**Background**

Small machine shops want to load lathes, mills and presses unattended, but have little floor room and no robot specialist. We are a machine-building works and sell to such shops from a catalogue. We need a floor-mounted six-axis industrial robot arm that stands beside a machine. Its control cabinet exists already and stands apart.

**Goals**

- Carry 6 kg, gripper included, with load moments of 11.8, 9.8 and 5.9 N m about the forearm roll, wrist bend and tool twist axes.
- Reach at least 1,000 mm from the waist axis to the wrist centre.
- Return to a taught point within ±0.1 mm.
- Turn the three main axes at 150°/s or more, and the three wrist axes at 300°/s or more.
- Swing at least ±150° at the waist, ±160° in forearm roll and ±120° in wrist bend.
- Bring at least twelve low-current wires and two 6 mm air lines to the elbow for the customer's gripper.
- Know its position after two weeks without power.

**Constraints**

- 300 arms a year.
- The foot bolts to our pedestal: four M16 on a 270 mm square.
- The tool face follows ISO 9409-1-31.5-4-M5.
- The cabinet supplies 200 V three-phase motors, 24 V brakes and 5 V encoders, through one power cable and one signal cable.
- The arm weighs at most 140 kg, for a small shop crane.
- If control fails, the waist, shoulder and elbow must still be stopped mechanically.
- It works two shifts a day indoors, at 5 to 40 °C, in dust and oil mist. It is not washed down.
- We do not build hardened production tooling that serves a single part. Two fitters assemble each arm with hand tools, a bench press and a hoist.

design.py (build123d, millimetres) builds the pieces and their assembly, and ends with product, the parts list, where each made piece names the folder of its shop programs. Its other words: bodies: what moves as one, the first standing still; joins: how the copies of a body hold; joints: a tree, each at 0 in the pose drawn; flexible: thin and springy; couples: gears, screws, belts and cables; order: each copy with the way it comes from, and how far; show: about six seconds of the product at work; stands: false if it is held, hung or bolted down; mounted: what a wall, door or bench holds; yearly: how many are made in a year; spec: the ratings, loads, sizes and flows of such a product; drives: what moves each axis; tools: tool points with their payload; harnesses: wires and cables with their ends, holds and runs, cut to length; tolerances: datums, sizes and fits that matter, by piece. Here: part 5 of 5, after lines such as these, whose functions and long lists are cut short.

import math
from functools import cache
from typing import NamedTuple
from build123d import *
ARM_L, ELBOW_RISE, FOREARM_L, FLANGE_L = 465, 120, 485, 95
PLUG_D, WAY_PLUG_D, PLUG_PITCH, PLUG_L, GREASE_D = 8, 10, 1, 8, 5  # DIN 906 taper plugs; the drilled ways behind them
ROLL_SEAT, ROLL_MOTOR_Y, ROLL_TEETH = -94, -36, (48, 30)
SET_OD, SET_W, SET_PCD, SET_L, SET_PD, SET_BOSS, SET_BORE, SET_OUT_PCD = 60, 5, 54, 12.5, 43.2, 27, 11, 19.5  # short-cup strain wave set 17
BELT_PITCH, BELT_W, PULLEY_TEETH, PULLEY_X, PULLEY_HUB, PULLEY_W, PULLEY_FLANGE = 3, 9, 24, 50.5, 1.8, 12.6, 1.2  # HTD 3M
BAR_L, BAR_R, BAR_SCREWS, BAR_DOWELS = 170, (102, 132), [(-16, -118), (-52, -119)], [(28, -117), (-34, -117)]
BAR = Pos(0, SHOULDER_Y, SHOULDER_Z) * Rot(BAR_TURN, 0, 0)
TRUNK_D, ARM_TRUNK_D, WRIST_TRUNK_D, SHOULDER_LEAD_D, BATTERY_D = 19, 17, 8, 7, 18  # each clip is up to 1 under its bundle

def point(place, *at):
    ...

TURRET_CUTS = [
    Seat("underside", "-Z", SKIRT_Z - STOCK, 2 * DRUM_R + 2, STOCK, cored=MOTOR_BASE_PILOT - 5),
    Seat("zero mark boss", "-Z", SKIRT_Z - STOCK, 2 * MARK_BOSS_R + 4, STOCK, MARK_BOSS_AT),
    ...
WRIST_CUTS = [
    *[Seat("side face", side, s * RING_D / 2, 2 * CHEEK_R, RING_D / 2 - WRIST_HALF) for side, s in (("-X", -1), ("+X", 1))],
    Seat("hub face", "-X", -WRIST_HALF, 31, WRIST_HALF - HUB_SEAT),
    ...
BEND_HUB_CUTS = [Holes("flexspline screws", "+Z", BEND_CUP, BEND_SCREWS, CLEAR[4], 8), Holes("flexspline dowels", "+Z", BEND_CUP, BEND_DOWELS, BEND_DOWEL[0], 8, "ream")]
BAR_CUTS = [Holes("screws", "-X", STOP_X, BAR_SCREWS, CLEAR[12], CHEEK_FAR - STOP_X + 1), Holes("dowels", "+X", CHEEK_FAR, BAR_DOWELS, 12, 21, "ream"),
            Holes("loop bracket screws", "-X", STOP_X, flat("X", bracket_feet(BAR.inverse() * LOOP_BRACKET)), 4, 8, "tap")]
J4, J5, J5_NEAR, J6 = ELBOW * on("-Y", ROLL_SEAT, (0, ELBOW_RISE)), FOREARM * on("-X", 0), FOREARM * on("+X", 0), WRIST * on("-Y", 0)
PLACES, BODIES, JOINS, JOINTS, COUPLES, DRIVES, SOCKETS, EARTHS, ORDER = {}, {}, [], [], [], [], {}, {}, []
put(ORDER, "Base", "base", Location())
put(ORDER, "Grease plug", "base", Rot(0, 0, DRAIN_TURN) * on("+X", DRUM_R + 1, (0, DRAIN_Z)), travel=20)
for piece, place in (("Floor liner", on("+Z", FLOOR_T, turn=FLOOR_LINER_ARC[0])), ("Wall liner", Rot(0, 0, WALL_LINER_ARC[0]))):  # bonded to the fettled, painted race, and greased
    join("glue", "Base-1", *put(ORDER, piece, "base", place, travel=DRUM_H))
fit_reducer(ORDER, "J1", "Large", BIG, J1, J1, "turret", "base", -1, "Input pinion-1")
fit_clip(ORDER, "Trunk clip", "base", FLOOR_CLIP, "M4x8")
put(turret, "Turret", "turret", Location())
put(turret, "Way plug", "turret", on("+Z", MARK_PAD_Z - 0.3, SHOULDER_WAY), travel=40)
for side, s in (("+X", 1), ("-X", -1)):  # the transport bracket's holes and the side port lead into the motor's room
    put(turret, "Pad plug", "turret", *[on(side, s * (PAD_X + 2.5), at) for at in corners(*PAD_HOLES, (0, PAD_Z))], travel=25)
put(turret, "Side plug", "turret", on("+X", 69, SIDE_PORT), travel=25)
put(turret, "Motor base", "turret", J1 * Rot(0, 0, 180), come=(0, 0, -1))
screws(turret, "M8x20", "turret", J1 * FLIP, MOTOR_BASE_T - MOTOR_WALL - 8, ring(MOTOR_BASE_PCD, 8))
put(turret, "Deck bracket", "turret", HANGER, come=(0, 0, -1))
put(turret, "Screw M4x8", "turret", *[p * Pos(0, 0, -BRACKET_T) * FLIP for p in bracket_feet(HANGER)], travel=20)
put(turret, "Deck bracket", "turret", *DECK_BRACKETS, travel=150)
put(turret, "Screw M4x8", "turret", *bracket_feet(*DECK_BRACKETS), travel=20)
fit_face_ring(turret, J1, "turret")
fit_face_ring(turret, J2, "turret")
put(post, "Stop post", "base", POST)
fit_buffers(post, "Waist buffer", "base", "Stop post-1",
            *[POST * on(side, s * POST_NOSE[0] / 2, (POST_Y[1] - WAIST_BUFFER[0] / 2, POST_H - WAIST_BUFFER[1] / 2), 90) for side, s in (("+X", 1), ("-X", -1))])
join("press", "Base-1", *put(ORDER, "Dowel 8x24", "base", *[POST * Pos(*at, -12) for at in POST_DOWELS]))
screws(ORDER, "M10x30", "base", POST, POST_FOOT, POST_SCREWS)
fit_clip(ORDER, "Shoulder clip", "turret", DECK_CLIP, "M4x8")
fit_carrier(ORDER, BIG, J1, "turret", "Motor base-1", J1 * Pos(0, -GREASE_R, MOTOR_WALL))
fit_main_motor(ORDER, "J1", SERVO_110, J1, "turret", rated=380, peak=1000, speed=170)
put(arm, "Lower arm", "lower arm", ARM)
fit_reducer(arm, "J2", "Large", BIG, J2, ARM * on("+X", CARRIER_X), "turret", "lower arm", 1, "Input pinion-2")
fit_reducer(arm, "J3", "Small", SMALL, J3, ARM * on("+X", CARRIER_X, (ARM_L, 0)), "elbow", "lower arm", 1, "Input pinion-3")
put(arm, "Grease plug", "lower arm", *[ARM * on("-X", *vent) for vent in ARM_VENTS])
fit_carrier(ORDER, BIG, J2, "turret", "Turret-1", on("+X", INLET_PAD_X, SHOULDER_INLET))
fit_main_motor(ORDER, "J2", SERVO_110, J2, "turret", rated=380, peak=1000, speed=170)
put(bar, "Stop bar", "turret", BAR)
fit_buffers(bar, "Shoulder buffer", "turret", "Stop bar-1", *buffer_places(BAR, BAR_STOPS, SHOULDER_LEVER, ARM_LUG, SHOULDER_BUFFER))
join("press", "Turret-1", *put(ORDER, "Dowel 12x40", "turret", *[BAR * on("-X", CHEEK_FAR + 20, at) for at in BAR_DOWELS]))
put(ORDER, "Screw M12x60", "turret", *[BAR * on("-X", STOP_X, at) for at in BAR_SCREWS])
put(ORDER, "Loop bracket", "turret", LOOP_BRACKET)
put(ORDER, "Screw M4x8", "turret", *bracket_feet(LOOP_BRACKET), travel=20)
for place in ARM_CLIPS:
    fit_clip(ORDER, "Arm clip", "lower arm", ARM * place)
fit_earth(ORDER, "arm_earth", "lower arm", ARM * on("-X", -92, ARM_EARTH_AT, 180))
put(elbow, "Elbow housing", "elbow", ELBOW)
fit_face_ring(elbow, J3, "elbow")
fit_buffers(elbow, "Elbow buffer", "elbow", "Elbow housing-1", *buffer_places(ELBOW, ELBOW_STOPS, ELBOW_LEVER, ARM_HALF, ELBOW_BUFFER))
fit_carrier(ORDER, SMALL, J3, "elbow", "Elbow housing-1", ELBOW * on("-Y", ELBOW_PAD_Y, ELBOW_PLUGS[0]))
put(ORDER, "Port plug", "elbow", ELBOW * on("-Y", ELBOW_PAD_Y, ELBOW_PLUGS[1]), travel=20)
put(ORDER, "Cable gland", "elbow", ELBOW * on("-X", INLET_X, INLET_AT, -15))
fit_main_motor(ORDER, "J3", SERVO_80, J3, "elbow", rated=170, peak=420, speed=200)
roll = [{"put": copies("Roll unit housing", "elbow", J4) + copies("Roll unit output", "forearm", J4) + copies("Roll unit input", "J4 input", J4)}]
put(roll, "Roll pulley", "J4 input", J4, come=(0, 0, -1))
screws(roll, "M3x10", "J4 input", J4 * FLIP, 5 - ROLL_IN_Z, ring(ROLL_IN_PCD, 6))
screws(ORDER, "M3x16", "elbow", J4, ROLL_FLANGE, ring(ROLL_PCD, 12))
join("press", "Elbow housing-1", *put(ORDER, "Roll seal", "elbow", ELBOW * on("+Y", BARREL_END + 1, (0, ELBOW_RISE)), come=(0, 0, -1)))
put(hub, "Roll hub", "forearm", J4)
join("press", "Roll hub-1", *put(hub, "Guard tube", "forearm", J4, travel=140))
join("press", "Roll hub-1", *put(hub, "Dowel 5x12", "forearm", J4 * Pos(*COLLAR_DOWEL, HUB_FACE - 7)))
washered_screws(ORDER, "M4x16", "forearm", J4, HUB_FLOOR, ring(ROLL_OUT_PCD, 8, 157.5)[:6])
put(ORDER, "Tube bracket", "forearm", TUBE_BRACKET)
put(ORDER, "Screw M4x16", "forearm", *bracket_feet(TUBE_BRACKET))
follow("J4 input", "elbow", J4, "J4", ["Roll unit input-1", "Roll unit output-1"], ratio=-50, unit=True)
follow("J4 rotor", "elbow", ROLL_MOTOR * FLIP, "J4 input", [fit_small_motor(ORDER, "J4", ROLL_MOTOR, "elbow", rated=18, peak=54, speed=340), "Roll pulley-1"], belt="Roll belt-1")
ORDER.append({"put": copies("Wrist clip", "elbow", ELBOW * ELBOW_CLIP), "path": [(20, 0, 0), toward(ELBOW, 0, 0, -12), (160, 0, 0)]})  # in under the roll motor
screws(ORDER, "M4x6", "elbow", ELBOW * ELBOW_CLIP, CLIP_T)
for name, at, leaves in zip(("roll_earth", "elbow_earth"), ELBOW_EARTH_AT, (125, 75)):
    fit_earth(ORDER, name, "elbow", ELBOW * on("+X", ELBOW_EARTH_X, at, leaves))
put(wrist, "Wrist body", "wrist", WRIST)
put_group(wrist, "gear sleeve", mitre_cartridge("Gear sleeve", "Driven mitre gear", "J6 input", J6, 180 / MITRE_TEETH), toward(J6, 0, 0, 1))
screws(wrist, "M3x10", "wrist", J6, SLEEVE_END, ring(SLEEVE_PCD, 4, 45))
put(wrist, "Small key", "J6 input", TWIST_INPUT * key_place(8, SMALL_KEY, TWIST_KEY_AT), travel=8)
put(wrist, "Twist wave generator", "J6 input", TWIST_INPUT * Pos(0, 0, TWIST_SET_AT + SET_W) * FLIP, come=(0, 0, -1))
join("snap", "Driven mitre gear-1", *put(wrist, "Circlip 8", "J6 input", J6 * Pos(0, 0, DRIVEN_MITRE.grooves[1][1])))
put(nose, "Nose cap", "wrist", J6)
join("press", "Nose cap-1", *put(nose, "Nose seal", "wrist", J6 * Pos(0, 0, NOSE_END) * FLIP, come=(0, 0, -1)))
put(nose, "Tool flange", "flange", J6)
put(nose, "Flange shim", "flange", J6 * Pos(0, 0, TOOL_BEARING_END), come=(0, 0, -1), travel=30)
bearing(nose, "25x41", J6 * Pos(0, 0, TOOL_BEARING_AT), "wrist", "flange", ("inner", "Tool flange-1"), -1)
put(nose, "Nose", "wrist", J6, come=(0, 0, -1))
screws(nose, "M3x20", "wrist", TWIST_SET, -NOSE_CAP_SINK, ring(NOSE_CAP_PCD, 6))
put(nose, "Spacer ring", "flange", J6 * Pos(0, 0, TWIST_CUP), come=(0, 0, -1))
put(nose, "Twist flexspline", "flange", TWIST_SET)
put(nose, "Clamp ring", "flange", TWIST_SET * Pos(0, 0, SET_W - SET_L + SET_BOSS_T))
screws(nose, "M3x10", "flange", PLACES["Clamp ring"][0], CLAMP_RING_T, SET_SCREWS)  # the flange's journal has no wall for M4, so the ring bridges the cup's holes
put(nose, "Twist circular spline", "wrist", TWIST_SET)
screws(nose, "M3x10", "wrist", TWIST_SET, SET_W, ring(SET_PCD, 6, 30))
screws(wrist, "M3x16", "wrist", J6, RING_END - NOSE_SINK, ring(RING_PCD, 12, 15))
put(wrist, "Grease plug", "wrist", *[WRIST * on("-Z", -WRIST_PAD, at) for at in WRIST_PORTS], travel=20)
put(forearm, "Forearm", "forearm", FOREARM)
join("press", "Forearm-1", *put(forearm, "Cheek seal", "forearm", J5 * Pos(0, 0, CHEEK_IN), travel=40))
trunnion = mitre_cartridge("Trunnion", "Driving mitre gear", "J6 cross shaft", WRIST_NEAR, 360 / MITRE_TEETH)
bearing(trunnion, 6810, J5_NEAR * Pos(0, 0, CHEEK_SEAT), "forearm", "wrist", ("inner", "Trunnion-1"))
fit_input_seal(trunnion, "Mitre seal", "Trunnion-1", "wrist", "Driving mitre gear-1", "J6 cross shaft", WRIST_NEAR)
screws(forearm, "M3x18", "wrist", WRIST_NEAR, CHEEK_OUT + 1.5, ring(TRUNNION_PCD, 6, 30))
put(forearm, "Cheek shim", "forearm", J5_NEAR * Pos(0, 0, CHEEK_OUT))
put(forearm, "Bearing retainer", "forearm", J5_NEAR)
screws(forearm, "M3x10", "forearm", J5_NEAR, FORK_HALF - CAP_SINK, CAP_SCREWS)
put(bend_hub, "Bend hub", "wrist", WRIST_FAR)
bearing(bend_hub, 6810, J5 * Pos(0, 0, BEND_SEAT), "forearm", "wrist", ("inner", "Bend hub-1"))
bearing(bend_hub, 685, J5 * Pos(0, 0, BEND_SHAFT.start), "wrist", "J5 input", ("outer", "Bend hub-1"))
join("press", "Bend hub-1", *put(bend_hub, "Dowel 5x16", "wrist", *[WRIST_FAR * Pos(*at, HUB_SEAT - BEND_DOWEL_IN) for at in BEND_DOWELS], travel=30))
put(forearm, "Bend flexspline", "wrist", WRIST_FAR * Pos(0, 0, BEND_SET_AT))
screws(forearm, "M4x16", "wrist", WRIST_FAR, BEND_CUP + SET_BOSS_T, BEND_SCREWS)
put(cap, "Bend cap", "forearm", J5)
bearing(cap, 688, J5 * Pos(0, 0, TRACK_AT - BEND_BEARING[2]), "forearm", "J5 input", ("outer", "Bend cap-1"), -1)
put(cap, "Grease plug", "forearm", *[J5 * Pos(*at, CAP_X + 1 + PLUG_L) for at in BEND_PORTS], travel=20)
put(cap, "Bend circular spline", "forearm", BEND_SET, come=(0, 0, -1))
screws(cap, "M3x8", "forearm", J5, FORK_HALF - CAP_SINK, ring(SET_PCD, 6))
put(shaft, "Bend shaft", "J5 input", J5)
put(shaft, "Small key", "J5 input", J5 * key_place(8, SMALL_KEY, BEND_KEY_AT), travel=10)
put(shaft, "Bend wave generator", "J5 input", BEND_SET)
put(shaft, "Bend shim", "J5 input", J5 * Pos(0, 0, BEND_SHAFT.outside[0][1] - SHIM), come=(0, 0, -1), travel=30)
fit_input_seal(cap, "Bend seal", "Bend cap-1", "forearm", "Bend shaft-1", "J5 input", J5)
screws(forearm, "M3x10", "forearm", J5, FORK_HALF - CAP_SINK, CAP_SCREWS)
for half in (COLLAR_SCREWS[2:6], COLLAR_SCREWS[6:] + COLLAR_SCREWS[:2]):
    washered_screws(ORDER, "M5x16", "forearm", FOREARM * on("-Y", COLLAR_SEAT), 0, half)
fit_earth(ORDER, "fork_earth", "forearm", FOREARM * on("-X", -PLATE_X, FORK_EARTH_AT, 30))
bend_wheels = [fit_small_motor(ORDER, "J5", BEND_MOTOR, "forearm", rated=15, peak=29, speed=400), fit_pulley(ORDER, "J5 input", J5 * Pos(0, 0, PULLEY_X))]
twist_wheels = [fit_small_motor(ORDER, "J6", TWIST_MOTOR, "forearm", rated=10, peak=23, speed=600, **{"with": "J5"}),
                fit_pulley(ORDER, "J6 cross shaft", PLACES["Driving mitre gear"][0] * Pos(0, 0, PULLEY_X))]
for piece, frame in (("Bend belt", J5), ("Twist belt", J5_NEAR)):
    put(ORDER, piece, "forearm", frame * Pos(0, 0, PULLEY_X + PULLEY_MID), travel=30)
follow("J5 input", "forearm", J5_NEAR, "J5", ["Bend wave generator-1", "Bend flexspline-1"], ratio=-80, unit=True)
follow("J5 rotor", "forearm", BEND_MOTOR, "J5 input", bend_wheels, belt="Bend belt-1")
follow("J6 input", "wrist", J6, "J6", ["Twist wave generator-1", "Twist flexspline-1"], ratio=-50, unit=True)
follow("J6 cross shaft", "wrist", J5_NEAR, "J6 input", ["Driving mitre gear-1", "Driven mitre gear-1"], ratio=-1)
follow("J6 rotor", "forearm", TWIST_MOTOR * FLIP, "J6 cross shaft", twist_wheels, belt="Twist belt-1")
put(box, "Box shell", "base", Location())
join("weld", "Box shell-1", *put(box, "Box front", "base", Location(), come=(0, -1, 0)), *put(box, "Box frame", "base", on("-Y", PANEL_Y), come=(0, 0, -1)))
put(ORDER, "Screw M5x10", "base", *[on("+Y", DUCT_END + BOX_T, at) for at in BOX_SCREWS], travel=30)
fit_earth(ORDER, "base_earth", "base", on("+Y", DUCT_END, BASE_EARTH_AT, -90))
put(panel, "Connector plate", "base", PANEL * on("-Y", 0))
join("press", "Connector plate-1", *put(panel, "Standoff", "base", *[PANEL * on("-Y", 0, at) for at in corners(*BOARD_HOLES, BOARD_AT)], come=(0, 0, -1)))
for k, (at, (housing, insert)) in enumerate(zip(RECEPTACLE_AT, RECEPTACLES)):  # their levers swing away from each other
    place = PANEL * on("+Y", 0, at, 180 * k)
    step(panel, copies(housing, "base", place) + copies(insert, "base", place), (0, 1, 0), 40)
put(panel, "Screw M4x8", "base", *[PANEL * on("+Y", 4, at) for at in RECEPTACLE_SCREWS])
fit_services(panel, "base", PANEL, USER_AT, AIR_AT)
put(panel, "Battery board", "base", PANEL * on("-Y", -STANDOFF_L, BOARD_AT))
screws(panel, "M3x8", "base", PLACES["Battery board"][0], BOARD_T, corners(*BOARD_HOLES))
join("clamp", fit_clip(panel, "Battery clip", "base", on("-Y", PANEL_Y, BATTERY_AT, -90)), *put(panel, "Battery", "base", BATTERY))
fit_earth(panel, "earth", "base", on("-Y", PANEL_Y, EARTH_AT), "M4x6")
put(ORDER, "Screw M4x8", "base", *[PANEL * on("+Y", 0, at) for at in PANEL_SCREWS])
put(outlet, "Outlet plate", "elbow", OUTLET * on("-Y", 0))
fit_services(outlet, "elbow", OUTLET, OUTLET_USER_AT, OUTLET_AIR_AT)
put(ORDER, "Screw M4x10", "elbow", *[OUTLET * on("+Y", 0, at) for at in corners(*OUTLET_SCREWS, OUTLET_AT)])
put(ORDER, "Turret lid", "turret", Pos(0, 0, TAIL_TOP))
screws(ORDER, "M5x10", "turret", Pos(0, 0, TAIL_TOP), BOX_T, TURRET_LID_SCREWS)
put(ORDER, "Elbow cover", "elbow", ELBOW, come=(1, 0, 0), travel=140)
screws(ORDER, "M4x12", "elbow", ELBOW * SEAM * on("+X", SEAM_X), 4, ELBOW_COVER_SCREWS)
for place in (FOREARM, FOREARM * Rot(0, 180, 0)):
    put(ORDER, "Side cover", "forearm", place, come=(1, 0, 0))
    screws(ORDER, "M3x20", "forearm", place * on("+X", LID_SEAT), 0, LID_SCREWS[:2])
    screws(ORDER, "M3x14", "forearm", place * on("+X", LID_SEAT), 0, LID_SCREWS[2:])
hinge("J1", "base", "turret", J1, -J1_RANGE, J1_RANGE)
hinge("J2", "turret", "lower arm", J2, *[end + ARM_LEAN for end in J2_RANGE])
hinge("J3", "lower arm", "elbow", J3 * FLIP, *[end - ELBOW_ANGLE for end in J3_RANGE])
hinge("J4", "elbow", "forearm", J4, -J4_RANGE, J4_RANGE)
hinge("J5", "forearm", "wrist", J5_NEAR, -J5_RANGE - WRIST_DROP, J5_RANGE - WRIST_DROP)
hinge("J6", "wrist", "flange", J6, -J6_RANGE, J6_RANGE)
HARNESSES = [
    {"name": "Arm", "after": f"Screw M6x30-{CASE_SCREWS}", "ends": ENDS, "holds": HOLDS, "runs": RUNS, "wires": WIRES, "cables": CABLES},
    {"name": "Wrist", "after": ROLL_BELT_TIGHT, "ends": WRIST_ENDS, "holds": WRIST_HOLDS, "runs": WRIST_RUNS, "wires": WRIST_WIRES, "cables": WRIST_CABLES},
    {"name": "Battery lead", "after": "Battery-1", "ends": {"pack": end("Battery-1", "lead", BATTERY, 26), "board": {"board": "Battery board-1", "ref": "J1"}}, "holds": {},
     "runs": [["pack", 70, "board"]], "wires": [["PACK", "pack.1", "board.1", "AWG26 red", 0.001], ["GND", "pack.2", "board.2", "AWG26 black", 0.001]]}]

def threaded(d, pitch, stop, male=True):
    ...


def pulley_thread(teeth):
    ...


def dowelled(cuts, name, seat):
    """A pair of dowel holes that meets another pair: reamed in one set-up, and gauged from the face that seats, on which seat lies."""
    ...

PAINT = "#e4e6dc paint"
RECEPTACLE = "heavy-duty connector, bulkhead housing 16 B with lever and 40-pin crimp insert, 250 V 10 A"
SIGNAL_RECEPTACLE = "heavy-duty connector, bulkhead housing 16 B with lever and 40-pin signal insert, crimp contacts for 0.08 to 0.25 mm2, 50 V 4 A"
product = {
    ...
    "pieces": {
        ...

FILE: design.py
        "Bearing 688 inner ring": {"bought": "deep groove ball bearing 688 C3, 8 x 16 x 4, open", "material": "bearing steel", "finish": "ground steel", "grams": 1},
        "Bearing 685 outer ring": {"bought": "deep groove ball bearing 685-2Z C3, 5 x 11 x 5", "material": "bearing steel", "finish": "ground steel", "grams": 1.4},
        "Bearing 685 inner ring": {"bought": "deep groove ball bearing 685-2Z C3, 5 x 11 x 5", "material": "bearing steel", "finish": "ground steel", "grams": 0.5},
        "Shaft seal": {"bought": "rotary shaft seal 30 x 42 x 7, type A, nbr", "material": "rubber NBR", "finish": "black rubber", "grams": 10},
        "Nose seal": {"bought": "rotary shaft seal 32 x 42 x 7, type A, nbr", "material": "rubber NBR", "finish": "black rubber", "grams": 9},
        "Roll seal": {"bought": "rotary shaft seal 90 x 110 x 12, type A, nbr", "material": "rubber NBR", "finish": "black rubber", "grams": 70},
        "Cheek seal": {"bought": "rotary shaft seal 55 x 65 x 4, slim series, nbr", "material": "rubber NBR", "finish": "black rubber", "grams": 6},
        "Bend seal": {"bought": "rotary shaft seal 12 x 22 x 4, type A, nbr", "material": "rubber NBR", "finish": "black rubber", "grams": 2},
        "Mitre seal": {"bought": "rotary shaft seal 12 x 24 x 4, type A, nbr", "material": "rubber NBR", "finish": "black rubber", "grams": 2.5},
        "Circlip 10": {"bought": "shaft circlip DIN 471 10 x 1", "material": "spring steel", "finish": "blackened steel", "grams": 0.4},
        "Circlip 8": {"bought": "shaft circlip DIN 471 8 x 0.8", "material": "spring steel", "finish": "blackened steel", "grams": 0.2},
        "Pinion key": {"bought": "parallel key DIN 6885 A 6 x 6 x 16", "material": "steel C45", "finish": "bright steel", "grams": 4},
        "Small key": {"bought": "parallel key DIN 6885 A 2 x 2 x 6", "material": "steel C45", "finish": "bright steel", "grams": 0.2},
        "Pulley key": {"bought": "parallel key DIN 6885 A 3 x 3 x 8", "material": "steel C45", "finish": "bright steel", "grams": 0.5},
        "Flanged pulley": {"bought": "timing pulley HTD 3M, 24 teeth, 9 mm belt, bore 8 with keyway, hubless, two flanges", "material": "aluminium 6061", "finish": "aluminium", "grams": 11, "threads": pulley_thread(PULLEY_TEETH)},
        "Plain pulley": {"bought": "timing pulley HTD 3M, 24 teeth, 9 mm belt, bore 8 with keyway, hubless, no flanges", "material": "aluminium 6061", "finish": "aluminium", "grams": 8, "threads": pulley_thread(PULLEY_TEETH)},
        "Roll motor pulley": {"bought": "timing pulley HTD 3M, 30 teeth, 9 mm belt, bore 8 with keyway, hubless, two flanges", "material": "aluminium 6061", "finish": "aluminium", "grams": 21, "threads": pulley_thread(ROLL_TEETH[1])},
        "Bend belt": {"bought": "timing belt round-tooth 3 mm, 9 wide, endless, 282 long, 94 teeth", "material": "rubber", "finish": "black rubber", "grams": 5.5, "flexible": True},
        "Twist belt": {"bought": "timing belt round-tooth 3 mm, 9 wide, endless, 372 long, 124 teeth", "material": "rubber", "finish": "black rubber", "grams": 7.3, "flexible": True},
        "Roll belt": {"bought": "timing belt round-tooth 3 mm, 9 wide, endless, 234 long, 78 teeth", "material": "rubber", "finish": "black rubber", "grams": 4.6, "flexible": True},
        "Grease plug": {"bought": "taper screw plug DIN906 M8x1, steel, hexagon socket 4", "material": "steel", "finish": "zinc steel", "grams": 2.5, "threads": threaded(PLUG_D, PLUG_PITCH, -PLUG_L)},
        "Way plug": {"bought": "taper screw plug DIN906 M10x1, steel, hexagon socket 5", "material": "steel", "finish": PAINT, "grams": 4, "threads": threaded(WAY_PLUG_D, PLUG_PITCH, -PLUG_L)},
        "Port plug": {"bought": "screw plug DIN908 M8x1, steel, hexagon socket 4", "material": "steel", "finish": "zinc steel", "grams": 5.1, "threads": threaded(PLUG_D, PLUG_PITCH, -PLUG_L)},
        "Trunk clip": {"bought": f"P-clip, rubber-lined, {TRUNK_D} x 12", "material": "steel", "finish": "zinc steel", "grams": 10},
        "Arm clip": {"bought": f"P-clip, rubber-lined, {ARM_TRUNK_D} x 12", "material": "steel", "finish": "zinc steel", "grams": 8},
        "Wrist clip": {"bought": f"P-clip, rubber-lined, {WRIST_TRUNK_D} x 12", "material": "steel", "finish": "zinc steel", "grams": 4},
        "Shoulder clip": {"bought": f"P-clip, rubber-lined, {SHOULDER_LEAD_D} x 12", "material": "steel", "finish": "zinc steel", "grams": 3},
        "Battery clip": {"bought": f"P-clip, rubber-lined, {BATTERY_D} x 12", "material": "steel", "finish": "zinc steel", "grams": 9},
        "Cable gland": {"bought": "split cable gland M25 x 1.5, 13 to 18 mm", "material": "PA6", "finish": "black plastic", "grams": 16, "threads": threaded(25, 1.5, -9)},
        "User socket": {"bought": "circular panel socket M20, 16 solder cups, 5 A", "material": "brass", "finish": "nickel", "grams": 28, "threads": threaded(20, 1, -12)},
        "User socket nut": {"bought": "panel nut M20 x 1", "material": "brass", "finish": "nickel", "grams": 4, "threads": threaded(20, 1, 3, False)},
        "Air union": {"bought": "push-in bulkhead union M12 x 1 for 6 mm tube", "material": "brass", "finish": "nickel", "grams": 15, "threads": threaded(12, 1, -14)},
        "Air union nut": {"bought": "panel nut M12 x 1", "material": "brass", "finish": "nickel", "grams": 1.4, "threads": threaded(12, 1, 3, False)},
        "Receptacle": {"bought": RECEPTACLE, "material": "aluminium A380", "finish": "#4a4658 paint", "grams": 120},
        "Contact insert": {"bought": RECEPTACLE, "material": "PC", "finish": "grey plastic", "grams": 80},
        "Signal receptacle": {"bought": SIGNAL_RECEPTACLE, "material": "aluminium A380", "finish": "#4a4658 paint", "grams": 120},
        "Signal insert": {"bought": SIGNAL_RECEPTACLE, "material": "PC", "finish": "grey plastic", "grams": 80},
        "Battery": {"bought": "lithium battery pack ER18505, 3.6 V 4 Ah, with lead", "material": "steel", "finish": "#5b3a8c plastic", "grams": 30},
        "Standoff": {"bought": "STANDOFF M3x8"},
        "Set screw": {"bought": "ISO4026 M3x4"},
        "Pad plug": {"bought": "ISO4026 M8x10"},
        "Side plug": {"bought": "ISO4026 M10x10"},
        **{name: {"bought": f"ISO4762 {name.split()[1]} 12.9", "finish": "zinc steel"} for name in PLACES if name.startswith("Screw M")}},
    "bodies": BODIES,
    "joins": JOINS,
    "joints": JOINTS[-6:] + JOINTS[:-6],
    "couples": COUPLES,
    "drives": DRIVES,
    "tools": [{"on": "Tool flange-1", "at": point(J6, 0, 0, FLANGE_L), "payload_kg": 6}],
    "tolerances": {"Wrist body": dowelled(WRIST_CUTS, "flexspline dowels", (SET_BOSS / 2, 0)), "Bend hub": dowelled(BEND_HUB_CUTS, "flexspline dowels", (SET_BOSS / 2, 0)),
                   "Turret": dowelled(TURRET_CUTS, "stop bar dowels", point(BAR, 0, 6, -sum(BAR_R) / 2)[1:]), "Stop bar": dowelled(BAR_CUTS, "dowels", (6, -sum(BAR_R) / 2)),
                   "together": [["Wrist body", "Bend hub"]]},  # a pilot and two dowels: the reamer goes through both with the hub seated, and they stay a pair
    "harnesses": HARNESSES,
    "order": ORDER,
    "show": [
        {"move": {"J2": 75, "J3": 73, "J5": 48}, "seconds": 1.2},
        {"move": {"J1": -45, "J2": 120, "J3": 88, "J5": 48, "J6": 90}, "seconds": 1.2},
        {"move": {"J1": 30, "J2": 70, "J3": 100, "J4": 160, "J5": -70, "J6": -180}, "seconds": 1.4},
        {"move": {"J1": 130, "J2": 115, "J3": 90, "J4": 0, "J5": 55, "J6": 180}, "seconds": 1.4},
        {"move": {"J1": 0, "J2": 0, "J3": 0, "J4": 0, "J5": 0, "J6": 0}, "seconds": 1.4}],
    "stands": False,
    "mounted": ["Base-1"],
    "spec": {"grams": 120000,
             "mates": [["Tool flange-1", "PCD 31.5"], ["Base-1", "holes 270"]],
             "loads": [{"joint": "J4", "newton_metres": 11.8}, {"joint": "J5", "newton_metres": 9.8}, {"joint": "J6", "newton_metres": 5.9}]},
}
